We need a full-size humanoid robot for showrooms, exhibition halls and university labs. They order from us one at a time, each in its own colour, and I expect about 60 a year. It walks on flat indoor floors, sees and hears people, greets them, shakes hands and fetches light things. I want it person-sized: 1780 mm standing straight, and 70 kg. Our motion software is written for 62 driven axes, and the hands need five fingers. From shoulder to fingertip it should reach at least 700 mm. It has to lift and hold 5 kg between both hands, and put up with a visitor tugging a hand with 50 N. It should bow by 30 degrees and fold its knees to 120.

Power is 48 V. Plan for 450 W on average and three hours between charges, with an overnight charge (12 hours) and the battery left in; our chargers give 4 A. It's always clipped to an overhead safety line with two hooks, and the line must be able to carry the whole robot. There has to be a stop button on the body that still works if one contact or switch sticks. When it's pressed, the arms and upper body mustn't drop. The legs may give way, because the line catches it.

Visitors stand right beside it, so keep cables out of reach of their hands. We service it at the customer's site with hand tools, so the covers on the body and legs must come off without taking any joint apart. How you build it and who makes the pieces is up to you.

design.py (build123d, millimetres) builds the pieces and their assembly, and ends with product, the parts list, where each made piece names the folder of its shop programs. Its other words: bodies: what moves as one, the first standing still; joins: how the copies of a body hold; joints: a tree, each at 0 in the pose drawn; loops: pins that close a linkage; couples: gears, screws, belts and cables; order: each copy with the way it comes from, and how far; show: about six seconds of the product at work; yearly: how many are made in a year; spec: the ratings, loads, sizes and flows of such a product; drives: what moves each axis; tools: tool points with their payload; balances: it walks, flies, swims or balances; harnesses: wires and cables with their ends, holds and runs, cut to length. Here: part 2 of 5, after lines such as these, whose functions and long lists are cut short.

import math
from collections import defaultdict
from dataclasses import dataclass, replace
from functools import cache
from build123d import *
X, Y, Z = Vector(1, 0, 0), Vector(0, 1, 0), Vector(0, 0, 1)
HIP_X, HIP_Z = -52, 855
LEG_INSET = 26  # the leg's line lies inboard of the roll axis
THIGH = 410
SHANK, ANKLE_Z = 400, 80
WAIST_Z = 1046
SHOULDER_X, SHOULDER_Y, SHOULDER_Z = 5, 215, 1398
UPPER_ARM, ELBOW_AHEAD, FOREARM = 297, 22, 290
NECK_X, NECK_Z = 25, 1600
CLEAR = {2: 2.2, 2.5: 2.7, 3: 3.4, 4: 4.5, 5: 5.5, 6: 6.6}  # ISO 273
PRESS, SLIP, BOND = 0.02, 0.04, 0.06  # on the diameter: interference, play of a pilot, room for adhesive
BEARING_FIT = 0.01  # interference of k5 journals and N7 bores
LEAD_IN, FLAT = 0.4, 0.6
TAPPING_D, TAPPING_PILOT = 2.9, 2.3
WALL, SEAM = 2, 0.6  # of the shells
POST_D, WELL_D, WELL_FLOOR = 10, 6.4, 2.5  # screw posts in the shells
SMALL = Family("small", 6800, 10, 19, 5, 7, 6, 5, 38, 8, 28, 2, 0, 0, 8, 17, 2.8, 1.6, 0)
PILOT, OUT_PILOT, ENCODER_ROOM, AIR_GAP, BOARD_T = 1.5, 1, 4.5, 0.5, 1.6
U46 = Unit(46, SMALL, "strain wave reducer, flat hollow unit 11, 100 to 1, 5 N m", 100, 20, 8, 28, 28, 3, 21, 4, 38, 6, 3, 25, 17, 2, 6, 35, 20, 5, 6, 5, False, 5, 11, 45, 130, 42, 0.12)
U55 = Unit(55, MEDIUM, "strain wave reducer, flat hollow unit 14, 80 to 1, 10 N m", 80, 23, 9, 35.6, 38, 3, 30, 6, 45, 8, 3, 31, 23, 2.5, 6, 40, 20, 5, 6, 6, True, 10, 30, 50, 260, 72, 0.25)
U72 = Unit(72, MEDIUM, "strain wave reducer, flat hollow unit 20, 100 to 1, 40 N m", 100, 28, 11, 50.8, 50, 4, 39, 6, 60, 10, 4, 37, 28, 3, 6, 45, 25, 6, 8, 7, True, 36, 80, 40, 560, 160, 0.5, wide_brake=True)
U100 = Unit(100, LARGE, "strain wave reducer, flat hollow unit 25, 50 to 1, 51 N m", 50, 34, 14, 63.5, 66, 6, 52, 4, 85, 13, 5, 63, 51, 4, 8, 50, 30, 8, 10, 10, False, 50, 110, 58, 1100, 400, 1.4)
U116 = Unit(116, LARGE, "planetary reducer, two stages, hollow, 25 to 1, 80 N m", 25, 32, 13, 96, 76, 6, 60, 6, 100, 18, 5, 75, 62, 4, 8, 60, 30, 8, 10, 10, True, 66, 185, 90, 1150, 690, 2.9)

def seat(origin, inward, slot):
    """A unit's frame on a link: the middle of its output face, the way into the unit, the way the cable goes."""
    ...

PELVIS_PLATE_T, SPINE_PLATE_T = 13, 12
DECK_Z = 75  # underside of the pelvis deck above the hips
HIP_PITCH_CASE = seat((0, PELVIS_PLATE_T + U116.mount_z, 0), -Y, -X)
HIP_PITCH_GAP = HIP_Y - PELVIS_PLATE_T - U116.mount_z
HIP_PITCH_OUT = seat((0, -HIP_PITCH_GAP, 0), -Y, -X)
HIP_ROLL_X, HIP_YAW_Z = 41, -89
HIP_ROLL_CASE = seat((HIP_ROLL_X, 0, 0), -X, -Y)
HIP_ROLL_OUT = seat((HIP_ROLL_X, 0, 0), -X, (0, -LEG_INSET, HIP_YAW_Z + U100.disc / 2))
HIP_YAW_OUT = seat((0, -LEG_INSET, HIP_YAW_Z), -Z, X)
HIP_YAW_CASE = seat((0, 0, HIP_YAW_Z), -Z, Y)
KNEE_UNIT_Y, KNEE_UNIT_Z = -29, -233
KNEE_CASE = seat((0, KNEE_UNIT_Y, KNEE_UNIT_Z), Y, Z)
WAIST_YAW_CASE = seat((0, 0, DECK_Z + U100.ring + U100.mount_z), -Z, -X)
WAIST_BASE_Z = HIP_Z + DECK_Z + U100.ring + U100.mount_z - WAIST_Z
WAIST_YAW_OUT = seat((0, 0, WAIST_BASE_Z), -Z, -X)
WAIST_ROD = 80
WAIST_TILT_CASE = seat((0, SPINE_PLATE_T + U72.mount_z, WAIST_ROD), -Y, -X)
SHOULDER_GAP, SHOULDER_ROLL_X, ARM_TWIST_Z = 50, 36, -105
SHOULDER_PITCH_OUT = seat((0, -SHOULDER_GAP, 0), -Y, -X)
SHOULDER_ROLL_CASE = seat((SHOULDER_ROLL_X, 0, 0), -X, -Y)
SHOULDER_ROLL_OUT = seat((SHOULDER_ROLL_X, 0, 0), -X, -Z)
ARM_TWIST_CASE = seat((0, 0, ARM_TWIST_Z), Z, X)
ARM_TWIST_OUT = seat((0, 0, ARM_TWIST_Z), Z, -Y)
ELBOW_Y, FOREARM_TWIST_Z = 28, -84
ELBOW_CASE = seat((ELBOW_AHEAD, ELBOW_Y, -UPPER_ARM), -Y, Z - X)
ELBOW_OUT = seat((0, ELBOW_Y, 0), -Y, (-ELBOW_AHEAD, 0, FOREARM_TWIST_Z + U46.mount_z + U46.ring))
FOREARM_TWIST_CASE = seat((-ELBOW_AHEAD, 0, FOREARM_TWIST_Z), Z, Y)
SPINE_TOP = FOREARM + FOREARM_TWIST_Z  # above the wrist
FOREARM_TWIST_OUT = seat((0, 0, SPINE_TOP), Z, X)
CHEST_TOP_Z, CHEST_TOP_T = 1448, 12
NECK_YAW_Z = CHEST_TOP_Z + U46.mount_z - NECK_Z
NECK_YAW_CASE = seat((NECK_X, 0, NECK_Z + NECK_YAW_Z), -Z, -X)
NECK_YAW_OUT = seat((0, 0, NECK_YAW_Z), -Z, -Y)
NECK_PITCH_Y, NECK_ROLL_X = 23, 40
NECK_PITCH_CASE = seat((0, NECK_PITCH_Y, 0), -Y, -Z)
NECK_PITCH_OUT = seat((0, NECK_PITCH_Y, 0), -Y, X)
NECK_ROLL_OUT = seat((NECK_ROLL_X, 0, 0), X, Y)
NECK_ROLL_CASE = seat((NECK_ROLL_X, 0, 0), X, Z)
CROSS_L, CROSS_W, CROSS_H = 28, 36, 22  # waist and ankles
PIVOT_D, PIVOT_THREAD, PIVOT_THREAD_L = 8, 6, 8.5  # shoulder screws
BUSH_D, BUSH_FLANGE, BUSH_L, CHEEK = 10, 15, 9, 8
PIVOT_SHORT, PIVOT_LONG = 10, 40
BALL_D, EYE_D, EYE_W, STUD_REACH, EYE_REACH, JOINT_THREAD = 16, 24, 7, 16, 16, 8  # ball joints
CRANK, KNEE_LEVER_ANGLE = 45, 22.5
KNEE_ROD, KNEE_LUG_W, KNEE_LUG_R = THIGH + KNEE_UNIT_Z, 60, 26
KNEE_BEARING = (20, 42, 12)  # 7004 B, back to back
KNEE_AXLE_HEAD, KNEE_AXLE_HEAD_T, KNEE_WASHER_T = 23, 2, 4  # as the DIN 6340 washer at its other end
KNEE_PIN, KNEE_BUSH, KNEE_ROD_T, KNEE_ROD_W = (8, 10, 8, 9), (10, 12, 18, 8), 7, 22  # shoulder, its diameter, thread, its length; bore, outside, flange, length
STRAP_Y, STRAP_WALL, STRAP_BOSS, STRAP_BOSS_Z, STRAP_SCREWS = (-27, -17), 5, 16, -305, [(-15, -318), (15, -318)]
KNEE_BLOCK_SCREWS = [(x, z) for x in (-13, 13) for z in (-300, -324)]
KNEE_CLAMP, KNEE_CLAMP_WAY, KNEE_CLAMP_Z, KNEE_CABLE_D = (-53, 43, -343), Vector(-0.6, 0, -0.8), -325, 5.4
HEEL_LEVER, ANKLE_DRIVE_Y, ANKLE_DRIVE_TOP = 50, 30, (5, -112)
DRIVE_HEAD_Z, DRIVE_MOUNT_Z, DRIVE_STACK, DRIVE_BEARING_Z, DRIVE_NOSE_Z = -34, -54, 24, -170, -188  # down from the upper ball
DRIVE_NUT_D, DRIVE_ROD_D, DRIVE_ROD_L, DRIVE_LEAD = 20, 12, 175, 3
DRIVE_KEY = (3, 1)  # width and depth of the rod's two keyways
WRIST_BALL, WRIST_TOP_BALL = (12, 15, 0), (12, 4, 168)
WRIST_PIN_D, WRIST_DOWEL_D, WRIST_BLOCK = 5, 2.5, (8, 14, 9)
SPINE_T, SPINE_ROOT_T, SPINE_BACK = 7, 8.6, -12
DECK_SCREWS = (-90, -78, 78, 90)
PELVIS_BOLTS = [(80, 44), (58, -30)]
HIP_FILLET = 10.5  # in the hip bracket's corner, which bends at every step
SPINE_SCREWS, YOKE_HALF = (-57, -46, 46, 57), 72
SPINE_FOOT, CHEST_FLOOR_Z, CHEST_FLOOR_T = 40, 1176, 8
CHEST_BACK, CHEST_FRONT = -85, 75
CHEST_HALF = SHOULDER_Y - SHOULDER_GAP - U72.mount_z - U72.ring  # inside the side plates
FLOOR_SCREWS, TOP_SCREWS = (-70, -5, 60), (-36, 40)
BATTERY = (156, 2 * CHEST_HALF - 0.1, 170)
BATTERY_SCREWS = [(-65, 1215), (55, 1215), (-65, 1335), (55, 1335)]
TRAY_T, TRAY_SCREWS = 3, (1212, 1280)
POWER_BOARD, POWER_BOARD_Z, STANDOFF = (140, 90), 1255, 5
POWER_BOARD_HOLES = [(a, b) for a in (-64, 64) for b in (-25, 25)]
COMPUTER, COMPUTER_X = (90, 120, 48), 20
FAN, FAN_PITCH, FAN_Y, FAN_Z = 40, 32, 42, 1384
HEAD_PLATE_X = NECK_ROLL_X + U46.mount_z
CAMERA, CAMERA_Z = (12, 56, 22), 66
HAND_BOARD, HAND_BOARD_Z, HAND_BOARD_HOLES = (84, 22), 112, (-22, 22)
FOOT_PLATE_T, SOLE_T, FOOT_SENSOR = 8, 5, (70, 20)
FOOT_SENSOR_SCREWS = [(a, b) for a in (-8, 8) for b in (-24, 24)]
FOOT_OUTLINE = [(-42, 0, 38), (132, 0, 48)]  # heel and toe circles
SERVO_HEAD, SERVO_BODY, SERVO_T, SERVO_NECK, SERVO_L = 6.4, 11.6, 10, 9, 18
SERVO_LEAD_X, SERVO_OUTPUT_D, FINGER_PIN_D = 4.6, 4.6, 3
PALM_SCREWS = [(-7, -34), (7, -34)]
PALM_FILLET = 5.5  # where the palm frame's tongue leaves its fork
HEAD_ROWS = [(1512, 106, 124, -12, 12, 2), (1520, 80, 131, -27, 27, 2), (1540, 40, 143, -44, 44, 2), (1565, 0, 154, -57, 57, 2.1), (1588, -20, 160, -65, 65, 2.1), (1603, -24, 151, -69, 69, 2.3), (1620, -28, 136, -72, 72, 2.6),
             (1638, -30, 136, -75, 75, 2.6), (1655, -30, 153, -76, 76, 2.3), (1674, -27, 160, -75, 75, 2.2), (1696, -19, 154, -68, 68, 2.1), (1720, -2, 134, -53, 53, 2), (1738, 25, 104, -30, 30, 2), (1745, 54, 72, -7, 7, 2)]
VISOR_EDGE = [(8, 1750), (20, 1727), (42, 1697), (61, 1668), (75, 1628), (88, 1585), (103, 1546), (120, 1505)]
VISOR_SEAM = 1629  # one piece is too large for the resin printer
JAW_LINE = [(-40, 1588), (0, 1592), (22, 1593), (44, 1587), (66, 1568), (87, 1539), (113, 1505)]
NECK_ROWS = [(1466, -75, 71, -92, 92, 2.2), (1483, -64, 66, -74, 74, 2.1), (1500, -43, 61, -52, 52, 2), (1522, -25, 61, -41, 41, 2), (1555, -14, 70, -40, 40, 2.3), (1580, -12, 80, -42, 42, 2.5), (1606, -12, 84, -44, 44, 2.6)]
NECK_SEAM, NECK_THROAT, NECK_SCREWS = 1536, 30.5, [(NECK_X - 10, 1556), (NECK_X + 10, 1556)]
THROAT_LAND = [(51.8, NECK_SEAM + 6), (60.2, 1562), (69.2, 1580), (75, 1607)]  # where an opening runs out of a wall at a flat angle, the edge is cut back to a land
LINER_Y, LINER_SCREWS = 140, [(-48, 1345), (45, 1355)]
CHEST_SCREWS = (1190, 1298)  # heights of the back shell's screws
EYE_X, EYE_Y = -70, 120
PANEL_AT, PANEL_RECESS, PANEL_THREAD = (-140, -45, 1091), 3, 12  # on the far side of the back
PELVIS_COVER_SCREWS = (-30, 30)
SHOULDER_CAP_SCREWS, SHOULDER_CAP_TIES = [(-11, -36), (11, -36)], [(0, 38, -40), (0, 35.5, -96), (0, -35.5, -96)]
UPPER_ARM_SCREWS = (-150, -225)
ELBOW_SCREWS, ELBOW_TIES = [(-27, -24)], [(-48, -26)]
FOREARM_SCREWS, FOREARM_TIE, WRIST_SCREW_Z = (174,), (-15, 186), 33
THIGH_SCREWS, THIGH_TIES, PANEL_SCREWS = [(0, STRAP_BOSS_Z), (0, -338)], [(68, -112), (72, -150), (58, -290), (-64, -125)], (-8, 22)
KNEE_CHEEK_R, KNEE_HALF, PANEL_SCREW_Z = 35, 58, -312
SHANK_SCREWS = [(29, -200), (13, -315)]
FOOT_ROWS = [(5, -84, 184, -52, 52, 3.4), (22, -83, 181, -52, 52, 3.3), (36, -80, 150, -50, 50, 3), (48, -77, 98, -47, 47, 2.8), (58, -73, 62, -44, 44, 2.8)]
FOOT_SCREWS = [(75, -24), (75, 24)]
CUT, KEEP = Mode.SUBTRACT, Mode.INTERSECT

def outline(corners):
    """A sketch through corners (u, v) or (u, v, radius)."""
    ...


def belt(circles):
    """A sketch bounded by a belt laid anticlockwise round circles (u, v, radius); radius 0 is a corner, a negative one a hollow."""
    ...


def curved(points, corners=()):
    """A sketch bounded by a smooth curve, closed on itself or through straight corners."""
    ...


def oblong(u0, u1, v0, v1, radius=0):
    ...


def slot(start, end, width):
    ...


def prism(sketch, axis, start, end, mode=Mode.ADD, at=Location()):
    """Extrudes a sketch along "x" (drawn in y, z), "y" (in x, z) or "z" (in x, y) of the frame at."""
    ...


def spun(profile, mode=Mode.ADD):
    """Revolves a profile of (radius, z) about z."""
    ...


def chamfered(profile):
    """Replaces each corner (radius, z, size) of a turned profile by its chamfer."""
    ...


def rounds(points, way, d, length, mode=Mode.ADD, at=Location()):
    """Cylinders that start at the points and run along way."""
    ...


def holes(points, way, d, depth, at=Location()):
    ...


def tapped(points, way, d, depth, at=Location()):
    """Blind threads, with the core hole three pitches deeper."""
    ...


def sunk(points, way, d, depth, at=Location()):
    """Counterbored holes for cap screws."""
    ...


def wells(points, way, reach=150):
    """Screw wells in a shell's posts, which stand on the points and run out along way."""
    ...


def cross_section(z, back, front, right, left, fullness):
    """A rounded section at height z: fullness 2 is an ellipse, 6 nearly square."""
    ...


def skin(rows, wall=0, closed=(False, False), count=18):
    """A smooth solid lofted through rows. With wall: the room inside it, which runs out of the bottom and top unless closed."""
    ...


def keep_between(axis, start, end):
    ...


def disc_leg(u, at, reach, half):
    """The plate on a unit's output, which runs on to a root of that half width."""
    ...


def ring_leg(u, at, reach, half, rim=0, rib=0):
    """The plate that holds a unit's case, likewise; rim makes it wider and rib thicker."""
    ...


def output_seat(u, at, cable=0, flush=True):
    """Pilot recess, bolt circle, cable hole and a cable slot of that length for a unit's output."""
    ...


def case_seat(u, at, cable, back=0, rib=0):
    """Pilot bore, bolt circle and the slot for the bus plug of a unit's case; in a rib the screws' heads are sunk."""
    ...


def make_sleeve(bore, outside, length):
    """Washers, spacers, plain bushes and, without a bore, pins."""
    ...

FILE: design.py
def drive_keys(play, low, high, mode):
    half, floor = (DRIVE_KEY[0] - play) / 2, DRIVE_ROD_D / 2 - DRIVE_KEY[1] + play
    for s in (-1, 1):
        prism(oblong(-half, half, s * floor, s * (DRIVE_ROD_D / 2 + 0.3)), "z", low, high, mode)


def make_guide_bush():
    """Its keys keep the rod from turning with the nut."""
    with BuildPart() as bush:
        add(make_sleeve(DRIVE_ROD_D, DRIVE_ROD_D + 2 + 3 * PRESS, 15))
        drive_keys(SLIP, 0, 15, Mode.ADD)
    return bush.part


def make_roller_rod():
    """z = 0 is the lower ball. The screw's thread and its cage of rollers are drawn smooth"""
    top = EYE_REACH + DRIVE_ROD_L
    with BuildPart() as rod:
        spun([(0, EYE_REACH), (DRIVE_ROD_D / 2 - SLIP / 2, EYE_REACH), (DRIVE_ROD_D / 2 - SLIP / 2, top - 20), (8, top - 20), (8, top - 3), (5, top), (0, top)])
        holes([(0, 0, EYE_REACH)], Z, JOINT_THREAD, 13)
        drive_keys(0, EYE_REACH, top - 20, CUT)
    return rod.part


def make_load_cell():
    with BuildPart() as cell:
        spun(chamfered([(0, DRIVE_HEAD_Z - 9), (JOINT_THREAD / 2, DRIVE_HEAD_Z - 9), (JOINT_THREAD / 2, DRIVE_HEAD_Z), (10, DRIVE_HEAD_Z), (10, -EYE_REACH, 3), (0, -EYE_REACH)]))
        holes([(0, 0, -EYE_REACH)], -Z, JOINT_THREAD, 13)
    return cell.part


def make_ball_joint_eye():
    """The eye lies square to y, its threaded shank points down."""
    with BuildPart() as eye:
        rounds([(0, -EYE_W / 2, 0)], Y, EYE_D, EYE_W)
        spun([(0, -EYE_REACH - 10), (JOINT_THREAD / 2, -EYE_REACH - 10), (JOINT_THREAD / 2, -EYE_REACH), (5.5, -EYE_REACH), (5.5, 2 - EYE_REACH), (3, -10), (0, -10)])
        Sphere(BALL_D / 2 + 0.05, rotation=(90, 0, 0), mode=CUT)
    return eye.part


def make_ball_stud(ball=BALL_D, reach=STUD_REACH, thread=JOINT_THREAD, length=8):
    """The ball is the origin; collar and thread lie down z."""
    with BuildPart() as stud:
        Sphere(ball / 2)
        keep_between("z", -ball, 0.45 * ball)
        spun([(0, -reach - length), (thread / 2, -reach - length), (thread / 2, -reach), (0.68 * thread, -reach), (0.68 * thread, -0.8 * reach), (0.22 * ball, -0.68 * reach), (0.22 * ball, 0), (0, 0)])
        with BuildSketch(Plane.XY.offset(-reach)):
            RegularPolygon(0.75 * thread, 6, major_radius=False)
        extrude(amount=0.2 * reach)
    return stud.part


# ================================================================ pelvis, waist and chest frames
def make_pelvis_plate():
    """Holds one hip pitch unit; two of them stand back to back, with the cables in the pocket between them."""
    with BuildPart() as plate:
        prism(belt([(0, 0, 62), (58, -30, 8), (88, 40, 8), (96, DECK_Z, 0), (-96, DECK_Z, 0), (-88, 40, 8), (-58, -30, 8)]), "y", 0, PELVIS_PLATE_T)
        pocket = PELVIS_PLATE_T - U116.ring
        holes([(0, 0, 0)], Y, U116.od + 2, pocket)
        prism(oblong(-71, 71, -14, DECK_Z + 20, 12), "y", 0, pocket, CUT)
        prism(oblong(-56, 56, DECK_Z - 9, DECK_Z + 20, 6), "y", 0, PELVIS_PLATE_T, CUT)
        case_seat(U116, HIP_PITCH_CASE, 56, 56)
        holes([(x, 0, z) for x, z in PELVIS_BOLTS], Y, CLEAR[4], PELVIS_PLATE_T)
        holes([(-x, 0, z) for x, z in PELVIS_BOLTS], Y, 4, PELVIS_PLATE_T)
        tapped([(x, PELVIS_PLATE_T / 2, DECK_Z) for x in DECK_SCREWS], -Z, 5, 14)
    return plate.part


def make_pelvis_deck():
    top = DECK_Z + U100.ring
    with BuildPart() as deck:
        prism(outline([(-97, -38, 4), (-30, -56, 30), (30, -56, 30), (97, -38, 4), (97, 38, 4), (30, 56, 30), (-30, 56, 30), (-97, 38, 4)]), "z", DECK_Z, top)
        case_seat(U100, WAIST_YAW_CASE, 58, 58)
        holes([(x, s * PELVIS_PLATE_T / 2, top) for x in DECK_SCREWS for s in (-1, 1)], -Z, CLEAR[5], U100.ring)
        holes([(x, 27, top) for x in (54, 82)], -Z, 3, U100.ring)
        for s in (-1, 1):
            tapped([(97 * s, y, DECK_Z + U100.ring / 2) for y in PELVIS_COVER_SCREWS], -X * s, 3, 7)
    return deck.part


def make_inertial_unit():
    with BuildPart() as unit:
        prism(oblong(-18, 18, -11, 11, 3), "z", 0, 2.5)
        prism(oblong(-10, 10, -11, 11, 2), "z", 0, 12)
        holes([(-14, 0, 0), (14, 0, 0)], Z, CLEAR[3], 3)
    return unit.part


WAIST_BALL_Y = SPINE_PLATE_T + U72.mount_z + U72.disc + STUD_REACH


def make_waist_base():
    """On the yaw unit's output: the fork for the cross and the two lugs on which the rods stand."""
    lug, fork, top = WAIST_BALL_Y - STUD_REACH, CROSS_W / 2 + 1, WAIST_BASE_Z + U100.disc
    with BuildPart() as base:
        prism(belt([(-3, 0, 42), (CRANK - 9, -lug, 0), (CRANK + 9, -lug, 0), (CRANK + 9, lug, 0), (CRANK - 9, lug, 0)]), "z", WAIST_BASE_Z - OUT_PILOT, top)
        for s in (-1, 1):
            prism(belt([(0, 0, 12), (-12, top, 0), (12, top, 0)]), "y", s * fork, s * (fork + CHEEK))
            prism(belt([(CRANK, 0, 9), (CRANK - 9, top, 0), (CRANK + 9, top, 0)]), "y", s * (lug - 12), s * lug)
        output_seat(U100, WAIST_YAW_OUT, 35)
        holes([(0, -lug, 0)], Y, BUSH_D, 2 * lug)
        holes([(CRANK, -lug, 0)], Y, JOINT_THREAD, 2 * lug)
    return base.part


def make_cross():
    """Pitches on two shoulder screws along y; the roll screw runs in its bushes along x."""
    with BuildPart() as cross:
        prism(oblong(-CROSS_L / 2, CROSS_L / 2, -CROSS_H / 2, CROSS_H / 2, 3), "y", -CROSS_W / 2, CROSS_W / 2)
        holes([(-CROSS_L / 2, 0, 0)], X, BUSH_D, CROSS_L)
        holes([(0, -CROSS_W / 2, 0)], Y, PIVOT_THREAD, CROSS_W)
    return cross.part


def make_waist_yoke():
    fork = CROSS_L / 2 + 1
    with BuildPart() as yoke:
        prism(oblong(-YOKE_HALF, YOKE_HALF, -SPINE_PLATE_T, SPINE_PLATE_T), "z", SPINE_FOOT - 10, SPINE_FOOT)
        for s in (-1, 1):
            prism(belt([(0, 0, SPINE_PLATE_T), (SPINE_PLATE_T, SPINE_FOOT - 10, 0), (-SPINE_PLATE_T, SPINE_FOOT - 10, 0)]), "x", s * fork, s * (PIVOT_LONG - fork))
        holes([(0, 0, 0)], X, PIVOT_D, PIVOT_LONG)
        holes([(0, 0, 0)], -X, PIVOT_THREAD, PIVOT_LONG)
        holes([(x, s * SPINE_PLATE_T / 2, SPINE_FOOT) for x in SPINE_SCREWS for s in (-1, 1)], -Z, CLEAR[5], 10)
        for way in (-1, 1):
            tapped([(YOKE_HALF * way, s * SPINE_PLATE_T / 2, SPINE_FOOT - 5) for s in (-1, 1)], -X * way, 3, 7)
    return yoke.part


def make_spine_plate():
    """Holds one waist tilt unit; two stand back to back between the yoke and the chest's floor."""
    top, pocket = CHEST_FLOOR_Z - WAIST_Z, SPINE_PLATE_T - U72.ring
    with BuildPart() as plate:
        prism(oblong(-64, 64, SPINE_FOOT, top), "y", 0, SPINE_PLATE_T)
        holes([(0, 0, WAIST_ROD)], Y, U72.od + 2, pocket)
        prism(oblong(-70, 70, WAIST_ROD - 8, WAIST_ROD + 8), "y", 0, pocket, CUT)
        case_seat(U72, WAIST_TILT_CASE, 34, 34)
        tapped([(x, SPINE_PLATE_T / 2, SPINE_FOOT) for x in SPINE_SCREWS], Z, 5, 11.5)
        tapped([(x, SPINE_PLATE_T / 2, top) for x in SPINE_SCREWS], -Z, 5, 11.5)
    return plate.part


def make_crank(u):
    """In its unit's frame."""
    with BuildPart() as crank:
        prism(belt([(0, 0, u.disc_r), (CRANK, 0, 10)]), "z", -u.disc, OUT_PILOT)
        output_seat(u, Location())
        holes([(CRANK, 0, OUT_PILOT)], -Z, JOINT_THREAD, u.disc + OUT_PILOT)
    return crank.part


def waist_rod_profile():
    length = WAIST_ROD - 2 * EYE_REACH
    return chamfered([(0, 0), (6.5, 0, 0.8), (6.5, length, 0.8), (0, length)])


def make_waist_rod():
    with BuildPart() as rod:
        spun(waist_rod_profile())
        tapped([(0, 0, 0)], Z, JOINT_THREAD, 13)
        tapped([(0, 0, WAIST_ROD - 2 * EYE_REACH)], -Z, JOINT_THREAD, 13)
    return rod.part


def make_chest_floor():
    top = CHEST_FLOOR_Z + CHEST_FLOOR_T
    with BuildPart() as floor:
        prism(outline([(CHEST_FRONT, -CHEST_HALF), (CHEST_FRONT, CHEST_HALF), (CHEST_BACK, CHEST_HALF), (CHEST_BACK, 18, 10), (HIP_X - 64, 14, 4), (HIP_X - 64, -14, 4), (CHEST_BACK, -18, 10), (CHEST_BACK, -CHEST_HALF)]), "z", CHEST_FLOOR_Z, top)
        sunk([(HIP_X + x, s * SPINE_PLATE_T / 2, top) for x in SPINE_SCREWS for s in (-1, 1)], -Z, 5, CHEST_FLOOR_T)
        for s in (-1, 1):
            tapped([(x, s * CHEST_HALF, top - CHEST_FLOOR_T / 2) for x in FLOOR_SCREWS], -Y * s, 4, 12)
            for x in (-58, 12):
                prism(oblong(x, x + 40, s * 32, s * 78, 10), "z", CHEST_FLOOR_Z, top, CUT)
    return floor.part


def shoulder_pitch_case(s):
    return seat((SHOULDER_X, s * (SHOULDER_Y - SHOULDER_GAP), SHOULDER_Z), -Y * s, -X)


def make_chest_side():
    """Drawn as the left one; all its holes go through, so it serves on the right too."""
    y0, y1 = CHEST_HALF, CHEST_HALF + U72.ring
    with BuildPart() as side:
        prism(outline([(CHEST_BACK, CHEST_FLOOR_Z), (CHEST_FRONT, CHEST_FLOOR_Z), (CHEST_FRONT, 1375, 20), (52, CHEST_TOP_Z, 4), (-44, CHEST_TOP_Z, 4), (CHEST_BACK, 1370, 20)]), "y", y0, y1)
        prism(oblong(-52, 42, 1205, 1325, 16), "y", y0, y1, CUT)
        case_seat(U72, shoulder_pitch_case(1), 40)
        holes([(x, y0, CHEST_FLOOR_Z + CHEST_FLOOR_T / 2) for x in FLOOR_SCREWS] + [(x, y0, CHEST_TOP_Z - CHEST_TOP_T / 2) for x in TOP_SCREWS] + [(x, y0, z) for x, z in BATTERY_SCREWS], Y, CLEAR[4], U72.ring)
        holes([(x, y0, z) for x, z in LINER_SCREWS], Y, 3, U72.ring)
        tapped([(CHEST_BACK, (y0 + y1) / 2, z) for z in CHEST_SCREWS + TRAY_SCREWS], X, 3, 7)
    return side.part


def make_chest_top():
    low, middle = CHEST_TOP_Z - CHEST_TOP_T, CHEST_TOP_Z - CHEST_TOP_T / 2
    with BuildPart() as top:
        half = [(56, CHEST_HALF, 4), (-53, CHEST_HALF, 2.5), (-53, EYE_Y + 9, 4), (EYE_X, EYE_Y + 9), (EYE_X, 80, 10), (-30, 55, 12)]
        prism(outline([*half, *((c[0], -c[1], *c[2:]) for c in reversed(half))]), "z", low, CHEST_TOP_Z)
        prism(oblong(-20, 50, -76, 76, 10), "z", low, CHEST_TOP_Z - U46.ring, CUT)
        case_seat(U46, NECK_YAW_CASE, 30)
        holes([(NECK_X, s * 50, low) for s in (-1, 1)], Z, CLEAR[3], CHEST_TOP_T)
        holes([(EYE_X, s * EYE_Y, middle) for s in (-1, 1)], X, 8, 18)
        for s in (-1, 1):
            tapped([(x, s * CHEST_HALF, middle) for x in TOP_SCREWS], -Y * s, 4, 12)
    return top.part


TRAY = Plane((CHEST_BACK, 0, 0), x_dir=-Y, z_dir=-X).location  # the tray's own x, y are across and up
FAN_SCREWS = [(s * FAN_Y + k * FAN_PITCH / 2, FAN_Z + k * FAN_PITCH / 2) for s in (-1, 1) for k in (-1, 1)]
TRAY_THREADS = [(a, POWER_BOARD_Z + b) for a, b in POWER_BOARD_HOLES] + FAN_SCREWS


def make_board_tray(tapped_holes=True):
    edge = CHEST_HALF + U72.ring + 2
    with BuildPart() as tray:
        prism(outline([(-edge, 1204, 4), (edge, 1204, 4), (edge, 1288, 4), (70, 1288, 4), (66, 1408, 4), (-66, 1408, 4), (-70, 1288, 4), (-edge, 1288, 4)]), "z", 0, TRAY_T)
        holes([(s * (CHEST_HALF + U72.ring / 2), z, 0) for s in (-1, 1) for z in TRAY_SCREWS], Z, CLEAR[3], TRAY_T)
        holes([(s * FAN_Y, FAN_Z, 0) for s in (-1, 1)], Z, FAN - 3, TRAY_T)
        holes([(0, FAN_Z, 0)], Z, 28, TRAY_T)  # for the battery's lead
        if tapped_holes:
            holes([(*p, 0) for p in TRAY_THREADS], Z, 3, TRAY_T)
    return tray.part


def make_flat_board(size, screws, d):
    with BuildPart() as board:
        prism(oblong(-size[0] / 2, size[0] / 2, -size[1] / 2, size[1] / 2), "z", 0, BOARD_T)
        holes([(*p, 0) for p in screws], Z, d, BOARD_T)
    return board.part


BATTERY_AT = Pos((CHEST_BACK + CHEST_FRONT) / 2, 0, CHEST_FLOOR_Z + CHEST_FLOOR_T)
BATTERY_THREADS = [(Vector(x, s * BATTERY[1] / 2, z) - BATTERY_AT.position, -Y * s) for x, z in BATTERY_SCREWS for s in (-1, 1)]
COMPUTER_SCREWS = [(a, b) for a in (-35, 35) for b in (-COMPUTER[1] / 2 - 6, COMPUTER[1] / 2 + 6)]
BATTERY_THREADS += [(Vector(COMPUTER_X + a, b, BATTERY[2]), -Z) for a, b in COMPUTER_SCREWS]


def make_battery():
    with BuildPart() as battery:
        prism(oblong(-BATTERY[0] / 2, BATTERY[0] / 2, -BATTERY[1] / 2, BATTERY[1] / 2, 8), "z", 0, BATTERY[2])
        for at, way in BATTERY_THREADS:
            holes([at], way, 4, 12)
    return battery.part


def make_computer():
    x, y, z = COMPUTER
    with BuildPart() as computer:
        prism(oblong(-x / 2, x / 2, -y / 2 - 12, y / 2 + 12, 4), "z", 0, 3)
        prism(oblong(-x / 2, x / 2, -y / 2, y / 2, 4), "z", 0, z)
        with Locations((0, 0, z)):
            with GridLocations(0, 8, 1, 13):
                Box(x, 5, 40, mode=CUT)
        holes([(*p, 0) for p in COMPUTER_SCREWS], Z, CLEAR[4], 3)
    return computer.part


def make_fan():
    with BuildPart() as fan:
        prism(oblong(-FAN / 2, FAN / 2, -FAN / 2, FAN / 2, 3), "z", 0, 10)
        spun([(9, 0), (18.5, 0), (18.5, 10), (9, 10)], CUT)
        with Locations((0, 0, 5)):
            with PolarLocations(13.7, 7):
                Box(11, 7, 0.8, rotation=(35, 0, 0))
        with GridLocations(FAN_PITCH, FAN_PITCH, 2, 2):
            Hole(CLEAR[3] / 2)
    return fan.part


def make_lifting_eye():
    """For the safety tether."""
    with BuildPart() as eye:
        spun([(0, -13), (4, -13), (4, 0), (9, 0), (9, 19), (6, 23), (0, 23)])
        with Locations((0, 0, 34)):
            Torus(13, 4, rotation=(90, 0, 0))
    return eye.part


def make_stop_button():
    """For a 16 mm panel hole; the panel's face is z = 0."""
    with BuildPart() as button:
        spun([(0, -24), (7.5, -24), (7.5, -12), (8, -12), (8, 0), (11, 0), (11, 3), (7, 3), (7, 6), (16, 6), (16, 10), (11, 14), (0, 15)])
    return button.part


def make_panel_fitting(socket):
    """Power button or charging socket, for a 12 mm panel hole; the panel's face is z = 0."""
    r = PANEL_THREAD / 2
    face = [(2.8, 1.5), (2.8, -8), (1.25, -8), (1.25, 0), (0, 0)] if socket else [(4.5, 1.5), (4.5, 1), (0, 1)]
    with BuildPart() as fitting:
        spun([(0, -16), (r - 0.5, -16), (r - 0.5, -10), (r, -10), (r, 0), (r + 1, 0), (r + 1, 1.5), *face])
    return fitting.part


# ================================================================ neck and head frames
def make_neck_post():
    with BuildPart() as post:
        disc_leg(U46, NECK_YAW_OUT, U46.mount_z + U46.ring - NECK_PITCH_Y, U46.disc_r)
        root = OUT_PILOT - NECK_YAW_Z
        prism(belt([(0, 0, U46.od / 2), (50, -U46.disc_r - 30, -30), (root, -U46.disc_r, 0), (root, U46.disc_r, 0), (50, U46.disc_r + 30, -30)]), "z", U46.mount_z, U46.mount_z + U46.ring, at=NECK_PITCH_CASE)
        output_seat(U46, NECK_YAW_OUT, flush=False)
        case_seat(U46, NECK_PITCH_CASE, 50)
        holes([(x - NECK_X, 0, z - NECK_Z) for x, z in NECK_SCREWS], -Y, CLEAR[3], 40)
    return post.part


def make_neck_bracket():
    with BuildPart() as bracket:
        disc_leg(U46, NECK_PITCH_OUT, NECK_ROLL_X + OUT_PILOT, U46.disc_r)
        disc_leg(U46, NECK_ROLL_OUT, NECK_PITCH_Y + U46.disc, U46.disc_r)
        output_seat(U46, NECK_PITCH_OUT, 50)
        output_seat(U46, NECK_ROLL_OUT, 40)
    return bracket.part


HEAD_SCREWS = [(40, 62), (20, 86), (-20, 86), (-40, 62)]
VISOR_SCREWS, SKULL_SCREWS = HEAD_SCREWS[::3], HEAD_SCREWS[1:3]
CAMERA_SCREWS = (-20, 20)


def make_head_frame():
    with BuildPart() as frame:
        prism(belt([(0, 0, U46.od / 2 + 1), *((*p, 6) for p in HEAD_SCREWS)]), "x", HEAD_PLATE_X, HEAD_PLATE_X + U46.ring)
        case_seat(U46, NECK_ROLL_CASE, 34)
        holes([(HEAD_PLATE_X, y, z) for y, z in HEAD_SCREWS] + [(HEAD_PLATE_X, y, CAMERA_Z) for y in CAMERA_SCREWS], X, CLEAR[3], U46.ring)
    return frame.part


def make_camera():
    """Stereo camera with microphones and speaker; its back is x = 0."""
    x, y, z = CAMERA
    with BuildPart() as camera:
        prism(oblong(-y / 2, y / 2, -z / 2, z / 2, 8), "x", 0, x - 2)
        rounds([(0, s * 16, 0) for s in (-1, 1)], X, 11, x)
        holes([(0, s, 0) for s in CAMERA_SCREWS], X, 3, 7)
    return camera.part


# ================================================================ arm frames
def make_shoulder_yoke():
    with BuildPart() as yoke:
        disc_leg(U72, SHOULDER_PITCH_OUT, U72.mount_z + U72.ring - SHOULDER_ROLL_X, U72.disc_r)
        ring_leg(U72, SHOULDER_ROLL_CASE, SHOULDER_GAP - U72.disc, U72.disc_r)
        output_seat(U72, SHOULDER_PITCH_OUT, 18)
        case_seat(U72, SHOULDER_ROLL_CASE, 38)
    return yoke.part


def make_shoulder_bracket():
    root, half, rim, rib = -ARM_TWIST_Z - U55.mount_z, 20, 4.5, 5
    with BuildPart() as bracket:
        prism(belt([(0, 0, U72.disc_r), (root - U55.ring - rib, -half, 0), (root, -half, 0), (root, half, 0), (root - U55.ring - rib, half, 0)]), "z", -U72.disc, OUT_PILOT, at=SHOULDER_ROLL_OUT)
        ring_leg(U55, ARM_TWIST_CASE, SHOULDER_ROLL_X - OUT_PILOT, half, rim, rib)
        output_seat(U72, SHOULDER_ROLL_OUT, 60)
        case_seat(U55, ARM_TWIST_CASE, 26, rib=rib)
        prism(slot((0, 0), (50, 0), U72.wire_slot), "z", U55.mount_z, U55.mount_z + U55.ring + rib, CUT, ARM_TWIST_CASE)
        holes([(SHOULDER_ROLL_X - OUT_PILOT, y, z) for y, z in SHOULDER_CAP_SCREWS], X, 3, U72.disc + OUT_PILOT)
    return bracket.part


BONE_Y, ELBOW_RIB, ELBOW_RIB_TOP = (ELBOW_Y - U55.mount_z - U55.ring, -20), 1, -261


def make_upper_arm_frame():
    top, ring = ARM_TWIST_Z + OUT_PILOT, (ELBOW_AHEAD, -UPPER_ARM, U55.od / 2)
    with BuildPart() as frame:
        prism(belt([(0, 0, U55.disc_r), (-BONE_Y[1], -15, 0), (-BONE_Y[0], -15, 0), (-BONE_Y[0], 15, 0), (-BONE_Y[1], 15, 0)]), "z", -U55.disc, OUT_PILOT, at=ARM_TWIST_OUT)
        prism(belt([(15, top, 0), (-15, top, 0), (-15, -240, 0), (-5, 22 - UPPER_ARM, 14), ring, (18, 33 - UPPER_ARM, -5), (15, -235, 0)]), "y", BONE_Y[0] - ELBOW_RIB, BONE_Y[1])
        prism(oblong(-30, 30, ELBOW_RIB_TOP, 0), "y", BONE_Y[0] - ELBOW_RIB, BONE_Y[0], CUT)
        holes([(0, 0, 0)], Z, U55.od + 1, U55.mount_z, ELBOW_CASE)
        prism(oblong(-30, 60, -340, 1 - UPPER_ARM), "y", BONE_Y[0] + U55.ring, BONE_Y[1], CUT)  # both horns of the unit's recess end blunt
        prism(oblong(15, 60, -340, ELBOW_RIB_TOP), "y", BONE_Y[0] + U55.ring, BONE_Y[1], CUT)
        output_seat(U55, ARM_TWIST_OUT, flush=False)
        case_seat(U55, ELBOW_CASE, 21, rib=ELBOW_RIB)
        prism(slot((0, 0), (40, 0), 9), "z", 0, U55.mount_z + 10, CUT, ELBOW_CASE)
        holes([(0, BONE_Y[0], z) for z in UPPER_ARM_SCREWS], Y, CLEAR[3], 12)
    return frame.part


def make_elbow_bracket():
    low, radius, rib, face = FOREARM_TWIST_Z + U46.mount_z, U46.od / 2 + 2.5, 4, ELBOW_Y - OUT_PILOT
    back, front, high = -ELBOW_AHEAD - 19, radius - ELBOW_AHEAD, low + U46.ring + rib
    with BuildPart() as bracket:
        prism(belt([(0, 0, U55.disc_r), (back, high, 0), (back, low, 0), (front, low, 0)]), "y", face, ELBOW_Y + U55.disc)
        prism(belt([(-ELBOW_AHEAD, 0, radius), (front, face, 0), (back, face, 0)]), "z", low, high)
        output_seat(U55, ELBOW_OUT, 43)
        case_seat(U46, FOREARM_TWIST_CASE, 40, rib=rib)
        holes([(x, face, z) for x, z in ELBOW_SCREWS], Y, 3, U55.disc + OUT_PILOT)
    return bracket.part


def make_forearm_frame():
    """z = 0 is the wrist. A blade from the twist unit's output to the wrist's fork, with the cross hole for both wrist drives."""
    under, gap, fork = SPINE_TOP - U46.disc, WRIST_BLOCK[0] / 2 + 0.1, WRIST_SCREW_Z + 5
    with BuildPart() as frame:
        prism(belt([(0, 0, 4.5), (4.5, fork, 0), (8, 60, 0), (-SPINE_BACK, under, 0), (SPINE_BACK, under, 0), (SPINE_BACK, 60, 0), (-4.5, fork, 0)]), "x", -SPINE_ROOT_T / 2, SPINE_ROOT_T / 2)
        for s in (-1, 1):
            prism(oblong(-20, 20, -10, WRIST_TOP_BALL[2] + 6), "x", s * SPINE_T / 2, s * 10, CUT)
        prism(belt([(0, 0, 4.5), (4.5, fork, 0), (-4.5, fork, 0)]), "x", -7.5, 7.5)
        holes([(0, -5, WRIST_SCREW_Z)], Y, CLEAR[3], 10)
        prism(oblong(-gap, gap, -10, 23, 2.5), "y", -10, 10, CUT)
        prism(oblong(-4, 4, under - 20, under, 2.5), "x", -10, 10, CUT)
        rounds([(0, 0, under)], Z, 2 * U46.disc_r, U46.disc + OUT_PILOT)
        fillet(frame.edges().filter_by(Axis.X).sort_by_distance((0, -SPINE_BACK, under))[0], 3)
        output_seat(U46, FOREARM_TWIST_OUT, flush=False)
        holes([(0, 0, under)], -Z, SMALL.tube_bore + 1.5, 4)
        holes([(-10, 0, 0)], X, WRIST_PIN_D, 20)
        holes([(-10, *WRIST_TOP_BALL[1:])], X, 3, 20)
        tapped([(0, SPINE_BACK, HAND_BOARD_Z + z) for z in HAND_BOARD_HOLES], Y, 2, 6)
        tapped([(0, SPINE_BACK, z) for z in FOREARM_SCREWS], Y, 3, 7)
    return frame.part


def make_wrist_block():
    x, y, z = WRIST_BLOCK
    with BuildPart() as block:
        prism(oblong(-y / 2, y / 2, -z / 2, z / 2, 2), "x", -x / 2, x / 2)
        holes([(-x / 2, 0, 0)], X, WRIST_PIN_D, x)
        holes([(0, -y / 2, 0)], Y, WRIST_DOWEL_D + 0.05, y)
    return block.part


def wrist_pin_profile():
    return chamfered([(0, -7.5), ((WRIST_PIN_D - SLIP) / 2, -7.5, LEAD_IN), ((WRIST_PIN_D - SLIP) / 2, 7.5, LEAD_IN), (0, 7.5)])


def make_wrist_pin():
    """The dowel of the second axis passes through it and locks it in the block."""
    with BuildPart() as pin:
        spun(wrist_pin_profile())
        holes([(0, -WRIST_PIN_D, 0)], Y, WRIST_DOWEL_D + 0.05, 2 * WRIST_PIN_D)
    return pin.part


def make_palm_frame():
    gap, half = WRIST_BLOCK[1] / 2 + 0.1, SPINE_T / 2
    with BuildPart() as frame:
        prism(outline([(-11, 3.5, 1.5), (-11, -15, 4), (-2, -17, PALM_FILLET), (-2, -27), (2, -27), (2, -17, PALM_FILLET), (12, -14, 4), (WRIST_BALL[1] + 3.5, -2, 3), (WRIST_BALL[1] + 3.5, 3.5, 3), (gap, 3.5), (gap, -10, 2.5), (-gap, -10, 2.5), (-gap, 3.5)]), "x", -half, half)
        prism(outline([(-half, -10), (-13, -22, 3), (-13, -40, 3), (13, -40, 3), (13, -22, 3), (half, -10)]), "y", -2, 2)
        for s in (-1, 1):  # the cheeks swing in between the forearm's prongs when the wrist bends both ways
            prism(outline([(s * half, -6), (s * 3, -3), (s * 3, 3.5), (s * half, 3.5)]), "y", -11, 11, CUT)
            prism(outline([(s * half, 2.4), (s * 1.5, 3.5), (s * half, 3.5)]), "y", -11, 20, CUT)
        holes([(0, -11, 0)], Y, WRIST_DOWEL_D - PRESS, 23)
        holes([(-half, WRIST_BALL[1], 0)], X, 3, SPINE_T)
        holes([(x, -2, z) for x, z in PALM_SCREWS], Y, CLEAR[3], 4)
    return frame.part


def make_wrist_drive_case():
    """z = 0 is its eye, which lies square to x."""
    with BuildPart() as case:
        spun([(2.05, -98), (6, -98), (7.5, -94), (7.5, -12), (1.4, -8), (1.4, -3), (0, -3), (0, -50), (2.05, -50)])
        rounds([(-1.5, 0, 0)], X, 8.6, 3)
        Sphere(3.04, rotation=(0, 90, 0), mode=CUT)
    return case.part


def make_wrist_drive_rod():
    with BuildPart() as rod:
        spun([(0, 3), (1.4, 3), (1.4, 8), (2, 10), (2, 95), (0, 95)])
        rounds([(-1.5, 0, 0)], X, 8.6, 3)
        Sphere(3.04, rotation=(0, 90, 0), mode=CUT)
    return rod.part


def make_finger_servo_case():
    """The hollow output lies along x in the narrow gear head; the motor's body stands above it."""
    with BuildPart() as case:
        prism(belt([(0, 0, SERVO_T / 2), (SERVO_T / 2, SERVO_NECK, 0), (-SERVO_T / 2, SERVO_NECK, 0)]), "x", -SERVO_HEAD / 2, SERVO_HEAD / 2)
        prism(oblong(-SERVO_BODY / 2, SERVO_BODY / 2, -SERVO_T / 2, SERVO_T / 2), "z", SERVO_NECK, SERVO_L)
        holes([(-SERVO_HEAD / 2, 0, 0)], X, SERVO_OUTPUT_D + 0.1, SERVO_HEAD)
    return case.part


# ================================================================ leg frames
def make_hip_yoke():
    with BuildPart() as yoke:
        disc_leg(U116, HIP_PITCH_OUT, U116.mount_z + U116.ring - HIP_ROLL_X, U116.disc_r)
        ring_leg(U116, HIP_ROLL_CASE, HIP_PITCH_GAP - U116.disc, U116.disc_r)
        output_seat(U116, HIP_PITCH_OUT, 55)
        case_seat(U116, HIP_ROLL_CASE, 80)
    return yoke.part


def make_hip_bracket():
    low, high, inboard, outboard, face = HIP_YAW_Z - OUT_PILOT, HIP_YAW_Z + U100.disc, -50, 16, HIP_ROLL_X - OUT_PILOT
    root, turn, half = face - HIP_FILLET, -LEG_INSET * high / (high - U100.disc / 2), U116.wire_slot / 2
    with BuildPart() as bracket:
        prism(belt([(0, 0, U116.disc_r), (inboard, high, 0), (inboard, low, 0), (outboard, low, 0), (outboard, high, 0)]), "x", root, HIP_ROLL_X + U116.disc)
        prism(oblong(-50, face, high, 60, HIP_FILLET), "y", -60, 60, CUT)
        prism(belt([(0, -LEG_INSET, U100.disc_r), (root, inboard - 4.5, -4.5), (face, inboard, 0), (root, outboard, 0)]), "z", low, high)
        prism(oblong(-50, 31, high - U100.out_screw - 0.2, high + 20, 4.5), "y", -90, -47.5, CUT)  # passes under the hip pitch unit
        output_seat(U116, HIP_ROLL_OUT)
        output_seat(U100, HIP_YAW_OUT)
        prism(outline([(-half, 0), (turn - half, high), (turn - half, low), (turn + half, low), (turn + half, high), (half, 0)]), "x", 0, HIP_ROLL_X + U116.disc, CUT)  # the cable's slot turns the corner
        tapped(HIP_FEET, -X, 3, 7)
    return bracket.part


THIGH_PLATE_Y = KNEE_UNIT_Y + U116.mount_z


def make_thigh_frame():
    """Hangs under the hip yaw unit and holds the knee's unit and block; it is thicker round the corner, which carries the body on one leg."""
    top, outside, half, rib = HIP_YAW_Z - U100.mount_z, THIGH_PLATE_Y + U116.ring, U100.od / 2 + 2, 4
    with BuildPart() as frame:
        prism(belt([(0, 0, half), (half, outside, 0), (-half, outside, 0)]), "z", top - U100.ring - rib, top)
        plate = belt([(half, top, 0), (-half, top, 0), (-half, top - U100.ring - rib, 0), (-1.5, KNEE_UNIT_Z, U116.od / 2), (-15, -322, 9), (15, -322, 9), (1.5, KNEE_UNIT_Z, U116.od / 2), (half, top - U100.ring - rib, 0)])
        prism(plate, "y", THIGH_PLATE_Y, outside + rib)
        prism(oblong(-70, 70, -340, KNEE_UNIT_Z), "y", outside, outside + rib, CUT)
        prism(oblong(-33, 33, top - 50, top - U100.ring, 10.5), "y", -half, THIGH_PLATE_Y - 1.5, CUT)  # seats the screws that no counterbore reaches
        case_seat(U100, HIP_YAW_CASE, 65, rib=rib)
        case_seat(U116, KNEE_CASE, 85, 58, rib)
        holes([(x, THIGH_PLATE_Y, z) for x, z in KNEE_BLOCK_SCREWS], Y, CLEAR[5], U116.ring)
    return frame.part


def make_knee_block():
    half = KNEE_LUG_W / 2
    with BuildPart() as block:
        prism(belt([(0, -THIGH, KNEE_LUG_R), (27, -364, -16), (24, -330, 0), (24, -294, 0), (-24, -294, 0), (-24, -330, 0), (-27, -364, -16)]), "y", -half, half)
        prism(oblong(-24, 24, -330, -294), "y", half, THIGH_PLATE_Y)
        prism(oblong(-30, 30, -329, -290), "y", -half, STRAP_Y[1], CUT)
        rounds([(0, -half, STRAP_BOSS_Z)], Y, STRAP_BOSS - SLIP, half + STRAP_Y[1])
        tapped(across(STRAP_SCREWS, STRAP_Y[1]), Y, 4, 8)
        holes([(0, -half, -THIGH)], Y, KNEE_BEARING[1] - 5, KNEE_LUG_W)
        for s in (-1, 1):
            holes([(0, s * half, -THIGH)], -Y * s, KNEE_BEARING[1] - BEARING_FIT, KNEE_BEARING[2])
        tapped([(x, THIGH_PLATE_Y, z) for x, z in KNEE_BLOCK_SCREWS], -Y, 5, 14)
        tapped([(x, -half, z) for x, z in THIGH_SCREWS], Y, 3, 7)
        for s in (-1, 1):
            tapped([(24 * s, y, PANEL_SCREW_Z) for y in PANEL_SCREWS] + [(24 * s, KNEE_CLAMP[1], KNEE_CLAMP_Z)], -X * s, 3, 6.5)
    return block.part


def make_knee_clamp():
    """Leads the shank's cable out behind the knee."""
    x, _, z = KNEE_CLAMP
    with BuildPart() as clamp:
        rounds([(x, -8, z)], Y, 23, 16)
        fillet(clamp.edges().filter_by(GeomType.CIRCLE), 3)
        prism(outline([(-24, KNEE_CLAMP_Z + 4.5), (-27, KNEE_CLAMP_Z + 4.5), (-27, KNEE_CLAMP_Z - 4), (x + 8, z + 6), (x + 8, z), (-24, KNEE_CLAMP_Z - 9)]), "y", -5, 5)
        holes([Vector(x, 0, z) - KNEE_CLAMP_WAY * 15], KNEE_CLAMP_WAY, KNEE_CABLE_D, 30)
        holes([(-24, 0, KNEE_CLAMP_Z)], -X, CLEAR[3], 3)
    return clamp.part


KNEE_AXLE_HALF = KNEE_LUG_W / 2 + 1 + CHEEK - KNEE_AXLE_HEAD_T


def knee_axle_profile():
    half, r, head = KNEE_AXLE_HALF, (KNEE_BEARING[0] + BEARING_FIT) / 2, -KNEE_AXLE_HALF - KNEE_AXLE_HEAD_T
    return chamfered([(0, head), (KNEE_AXLE_HEAD / 2, head, LEAD_IN), (KNEE_AXLE_HEAD / 2, -half), (r, -half), (r, half - 0.5, 0.8), (0, half - 0.5)])


def knee_spacer_profile():
    half, bore = KNEE_LUG_W / 2 - KNEE_BEARING[2], KNEE_BEARING[0] / 2 + 0.05
    return [(bore, -half), (12.5, -half), (12.5, half), (bore, half)]


def make_knee_spacer():
    """Between the inner rings; it is faced to suit, and so sets the bearings' preload."""
    with BuildPart() as spacer:
        spun(knee_spacer_profile())
    return spacer.part

def make_knee_axle():
    """Its screw clamps cheeks, shims, inner rings and spacer against its head."""
    with BuildPart() as axle:
        spun(knee_axle_profile())
        tapped([(0, 0, KNEE_AXLE_HALF - 0.5)], -Z, 8, 14)
    return axle.part


def make_knee_rod():
    with BuildPart() as rod:
        prism(slot((0, 0), (KNEE_ROD, 0), KNEE_ROD_W), "z", 0, KNEE_ROD_T)
        holes([(0, 0, 0), (KNEE_ROD, 0, 0)], Z, KNEE_BUSH[1], KNEE_ROD_T)
    return rod.part


def make_knee_strap():
    with BuildPart() as strap:
        prism(belt([(0, KNEE_UNIT_Z, U116.od / 2 + STRAP_WALL), *((*p, 9) for p in STRAP_SCREWS)]), "y", *STRAP_Y)
        for points, d in (([(0, KNEE_UNIT_Z)], U116.od + SLIP), ([(0, STRAP_BOSS_Z)], STRAP_BOSS), (STRAP_SCREWS, CLEAR[4])):
            holes(across(points, STRAP_Y[0]), Y, d, 20)
    return strap.part


KNEE_LEVER = (-CRANK * math.sin(math.radians(KNEE_LEVER_ANGLE)), -CRANK * math.cos(math.radians(KNEE_LEVER_ANGLE)))


def make_shank_frame():
    """A fork at the knee and one at the ankle; the shin between them bows forward of the two ankle drives."""
    knee, ankle, shin = KNEE_LUG_W / 2 + 1, CROSS_W / 2 + 1, ANKLE_DRIVE_Y - STUD_REACH
    front = [(knee, 30), (knee + CHEEK, 30), (knee + CHEEK, -68, 10), (shin, -90, 11), (shin, -345, 11), (ankle + CHEEK, -360, 10), (ankle + CHEEK, -420), (ankle, -420), (ankle, -366, 9)]
    with BuildPart() as shank:
        prism(belt([(0, 0, 19), (*KNEE_LEVER, 10), (*ANKLE_DRIVE_TOP, 11), (3, -152, -20), (-25, -300, -30), (0, -SHANK, 13), (-10, -305, 37), (5, -155, 39)]), "y", -knee - CHEEK, knee + CHEEK)
        prism(outline([*front, *((-c[0], *c[1:]) for c in reversed(front)), (-knee, -56, 11), (knee, -56, 11)]), "x", -60, 60, KEEP)
        for (x, z), d in [((0, 0), KNEE_BEARING[0]), (KNEE_LEVER, JOINT_THREAD), (ANKLE_DRIVE_TOP, JOINT_THREAD), ((0, -SHANK), BUSH_D), ((27, -116), 10), *((p, CLEAR[3]) for p in SHANK_SCREWS)]:
            holes([(x, -50, z)], Y, d, 100)
        for s in (-1, 1):
            holes([(0, s * KNEE_AXLE_HALF, 0)], Y * s, KNEE_AXLE_HEAD + 1, KNEE_AXLE_HEAD_T)
    return shank.part


ANKLE_BASE_Z = SOLE_T + FOOT_PLATE_T + FOOT_SENSOR[1] - ANKLE_Z


def make_ankle_bracket():
    """z = 0 is the ankle. The fork for the cross; its rear cheek runs on into the heel lever."""
    fork, half, top = CROSS_L / 2 + 1, ANKLE_DRIVE_Y - STUD_REACH, ANKLE_BASE_Z + 8
    with BuildPart() as bracket:
        prism(oblong(-34, PIVOT_LONG - fork, -31, 31, 10), "z", ANKLE_BASE_Z, top)
        prism(outline([(fork, top), (PIVOT_LONG - fork, top), (PIVOT_LONG - fork, 10, 3), (fork, 10)]), "y", -half, half)
        prism(belt([(-fork, top, 0), (-fork, 10, 0), (-HEEL_LEVER, 0, 9), (-34, top, 0)]), "y", -half, half)
        holes([(0, 0, 0)], X, PIVOT_D, PIVOT_LONG)
        tapped([(-fork, 0, 0)], -X, PIVOT_THREAD, 12)
        holes([(-HEEL_LEVER, -half, 0)], Y, JOINT_THREAD, 2 * half)
        holes([(*p, top) for p in FOOT_SENSOR_SCREWS], -Z, CLEAR[5], 8)
    return bracket.part


def make_foot_sensor():
    with BuildPart() as sensor:
        rounds([(0, 0, 0)], Z, *FOOT_SENSOR)
        holes([(*p, FOOT_SENSOR[1]) for p in FOOT_SENSOR_SCREWS], -Z, 5, 14)
        holes([(b, a, 0) for a, b in FOOT_SENSOR_SCREWS], Z, 5, 12)
    return sensor.part


def make_foot_plate():
    top = SOLE_T + FOOT_PLATE_T
    with BuildPart() as plate:
        prism(belt([(x, y, r - 4) for x, y, r in FOOT_OUTLINE]), "z", SOLE_T, top)
        prism(oblong(92, 156, -24, 24, 12), "z", SOLE_T + 3, top, CUT)
        sunk([(b, a, SOLE_T) for a, b in FOOT_SENSOR_SCREWS], Z, 5, FOOT_PLATE_T)
        holes([(*p, top) for p in FOOT_SCREWS], -Z, 3, FOOT_PLATE_T)
    return plate.part


def make_sole():
    with BuildPart() as sole:
        extrude(Face(cross_section(0, *FOOT_ROWS[0][1:])), SOLE_T, dir=Z)
        holes([(b, a, 0) for a, b in FOOT_SENSOR_SCREWS], Z, 10, SOLE_T)  # to reach the sensor's screws
    return sole.part


# ================================================================ shells
def above(line, height=2000):
    """The side view above a line of corners."""
    return outline([*line, (line[-1][0], height), (line[0][0], height)])


@cache
def helmet():
    with BuildPart() as head:
        add(skin(HEAD_ROWS, count=40))
        add(skin(HEAD_ROWS, WALL + 0.5, (True, True), 40), mode=CUT)
        prism(curved(JAW_LINE, [(JAW_LINE[0][0], JAW_LINE[-1][1])]), "y", -100, 100, CUT)
    return head.part


def visor_side():
    return curved(VISOR_EDGE, [(200, VISOR_EDGE[-1][1]), (200, VISOR_EDGE[0][1])])


def head_feet(x, points):
    return [(NECK_X + x, y, NECK_Z + z) for y, z in points]


def head_posts(feet, way, d):
    with BuildPart() as posts:
        rounds(feet, way, d, 150)
        add(skin(HEAD_ROWS, 1, (True, True), 40), mode=KEEP)
    return posts.part


def make_visor(way):
    """The brow (1) and the mask (-1) are bonded to each other in the recess between them; two screws through the skull hold the brow."""
    feet = head_feet(HEAD_PLATE_X + U46.ring, VISOR_SCREWS)
    with BuildPart() as visor:
        add(helmet())
        prism(visor_side(), "y", -100, 100, KEEP)
        keep_between("z", VISOR_SEAM, VISOR_SEAM + 200 * way)
        if way > 0:
            add(head_posts(feet, X, POST_D - 1))
            holes(feet, X, TAPPING_PILOT, 13)
    return visor.part


@cache
def skull():
    feet, lower = head_feet(HEAD_PLATE_X, SKULL_SCREWS), head_feet(HEAD_PLATE_X, VISOR_SCREWS)
    with BuildPart() as shell:
        add(helmet())
        prism(visor_side(), "y", -100, 100, CUT)
        add(head_posts(feet + lower, -X, POST_D - 1))
        holes(feet, -X, TAPPING_PILOT, 12)
        wells(lower, -X)
    return shell.part


def make_skull(side):
    with BuildPart() as half:
        add(skull())
        keep_between("y", 0, 100 * side)
    return half.part


COLLAR_FEET = [(NECK_X, s * 50, CHEST_TOP_Z) for s in (-1, 1)]
NECK_POST_Y = NECK_PITCH_Y - U46.mount_z


@cache
def neck_shell():
    with BuildPart() as room:
        add(skin(NECK_ROWS, WALL))
        holes(COLLAR_FEET, Z, POST_D, 80)
        holes(across(NECK_SCREWS, NECK_POST_Y - U46.ring), -Y, POST_D, 40)
        holes(across(NECK_SCREWS, NECK_POST_Y), Y, POST_D - 2, 70)
    with BuildPart() as shell:
        add(skin(NECK_ROWS))
        add(room.part, mode=CUT)
        prism(oblong(NECK_X + 15, 100, -NECK_THROAT, NECK_THROAT), "z", NECK_SEAM + 6, 1700, CUT)
        prism(outline([*THROAT_LAND, (100, THROAT_LAND[-1][1]), (100, THROAT_LAND[0][1])]), "y", -50, 50, CUT)
    return shell.part


def make_neck_collar():
    with BuildPart() as collar:
        add(neck_shell())
        keep_between("z", 0, NECK_SEAM - SEAM)
        rounds(COLLAR_FEET, Z, POST_D, NECK_ROWS[0][0] - CHEST_TOP_Z)
        holes(COLLAR_FEET, Z, TAPPING_PILOT, 12)
    return collar.part


def make_neck_cover(side):
    """The halves close on the neck post."""
    with BuildPart() as half:
        add(neck_shell())
        keep_between("z", NECK_SEAM, 1700)
        keep_between("y", NECK_POST_Y - 1, 100 * side)
        if side < 0:
            wells(across(NECK_SCREWS, NECK_POST_Y - U46.ring), -Y)
        else:
            holes(across(NECK_SCREWS, NECK_POST_Y), Y, TAPPING_PILOT, 13)
    return half.part


def chest_feet(x):
    return [(x, s * (CHEST_HALF + U72.ring / 2), z) for s in (-1, 1) for z in CHEST_SCREWS]


def waist_feet(way):
    return [(HIP_X + YOKE_HALF * way, s * SPINE_PLATE_T / 2, WAIST_Z + SPINE_FOOT - 5) for s in (-1, 1)]
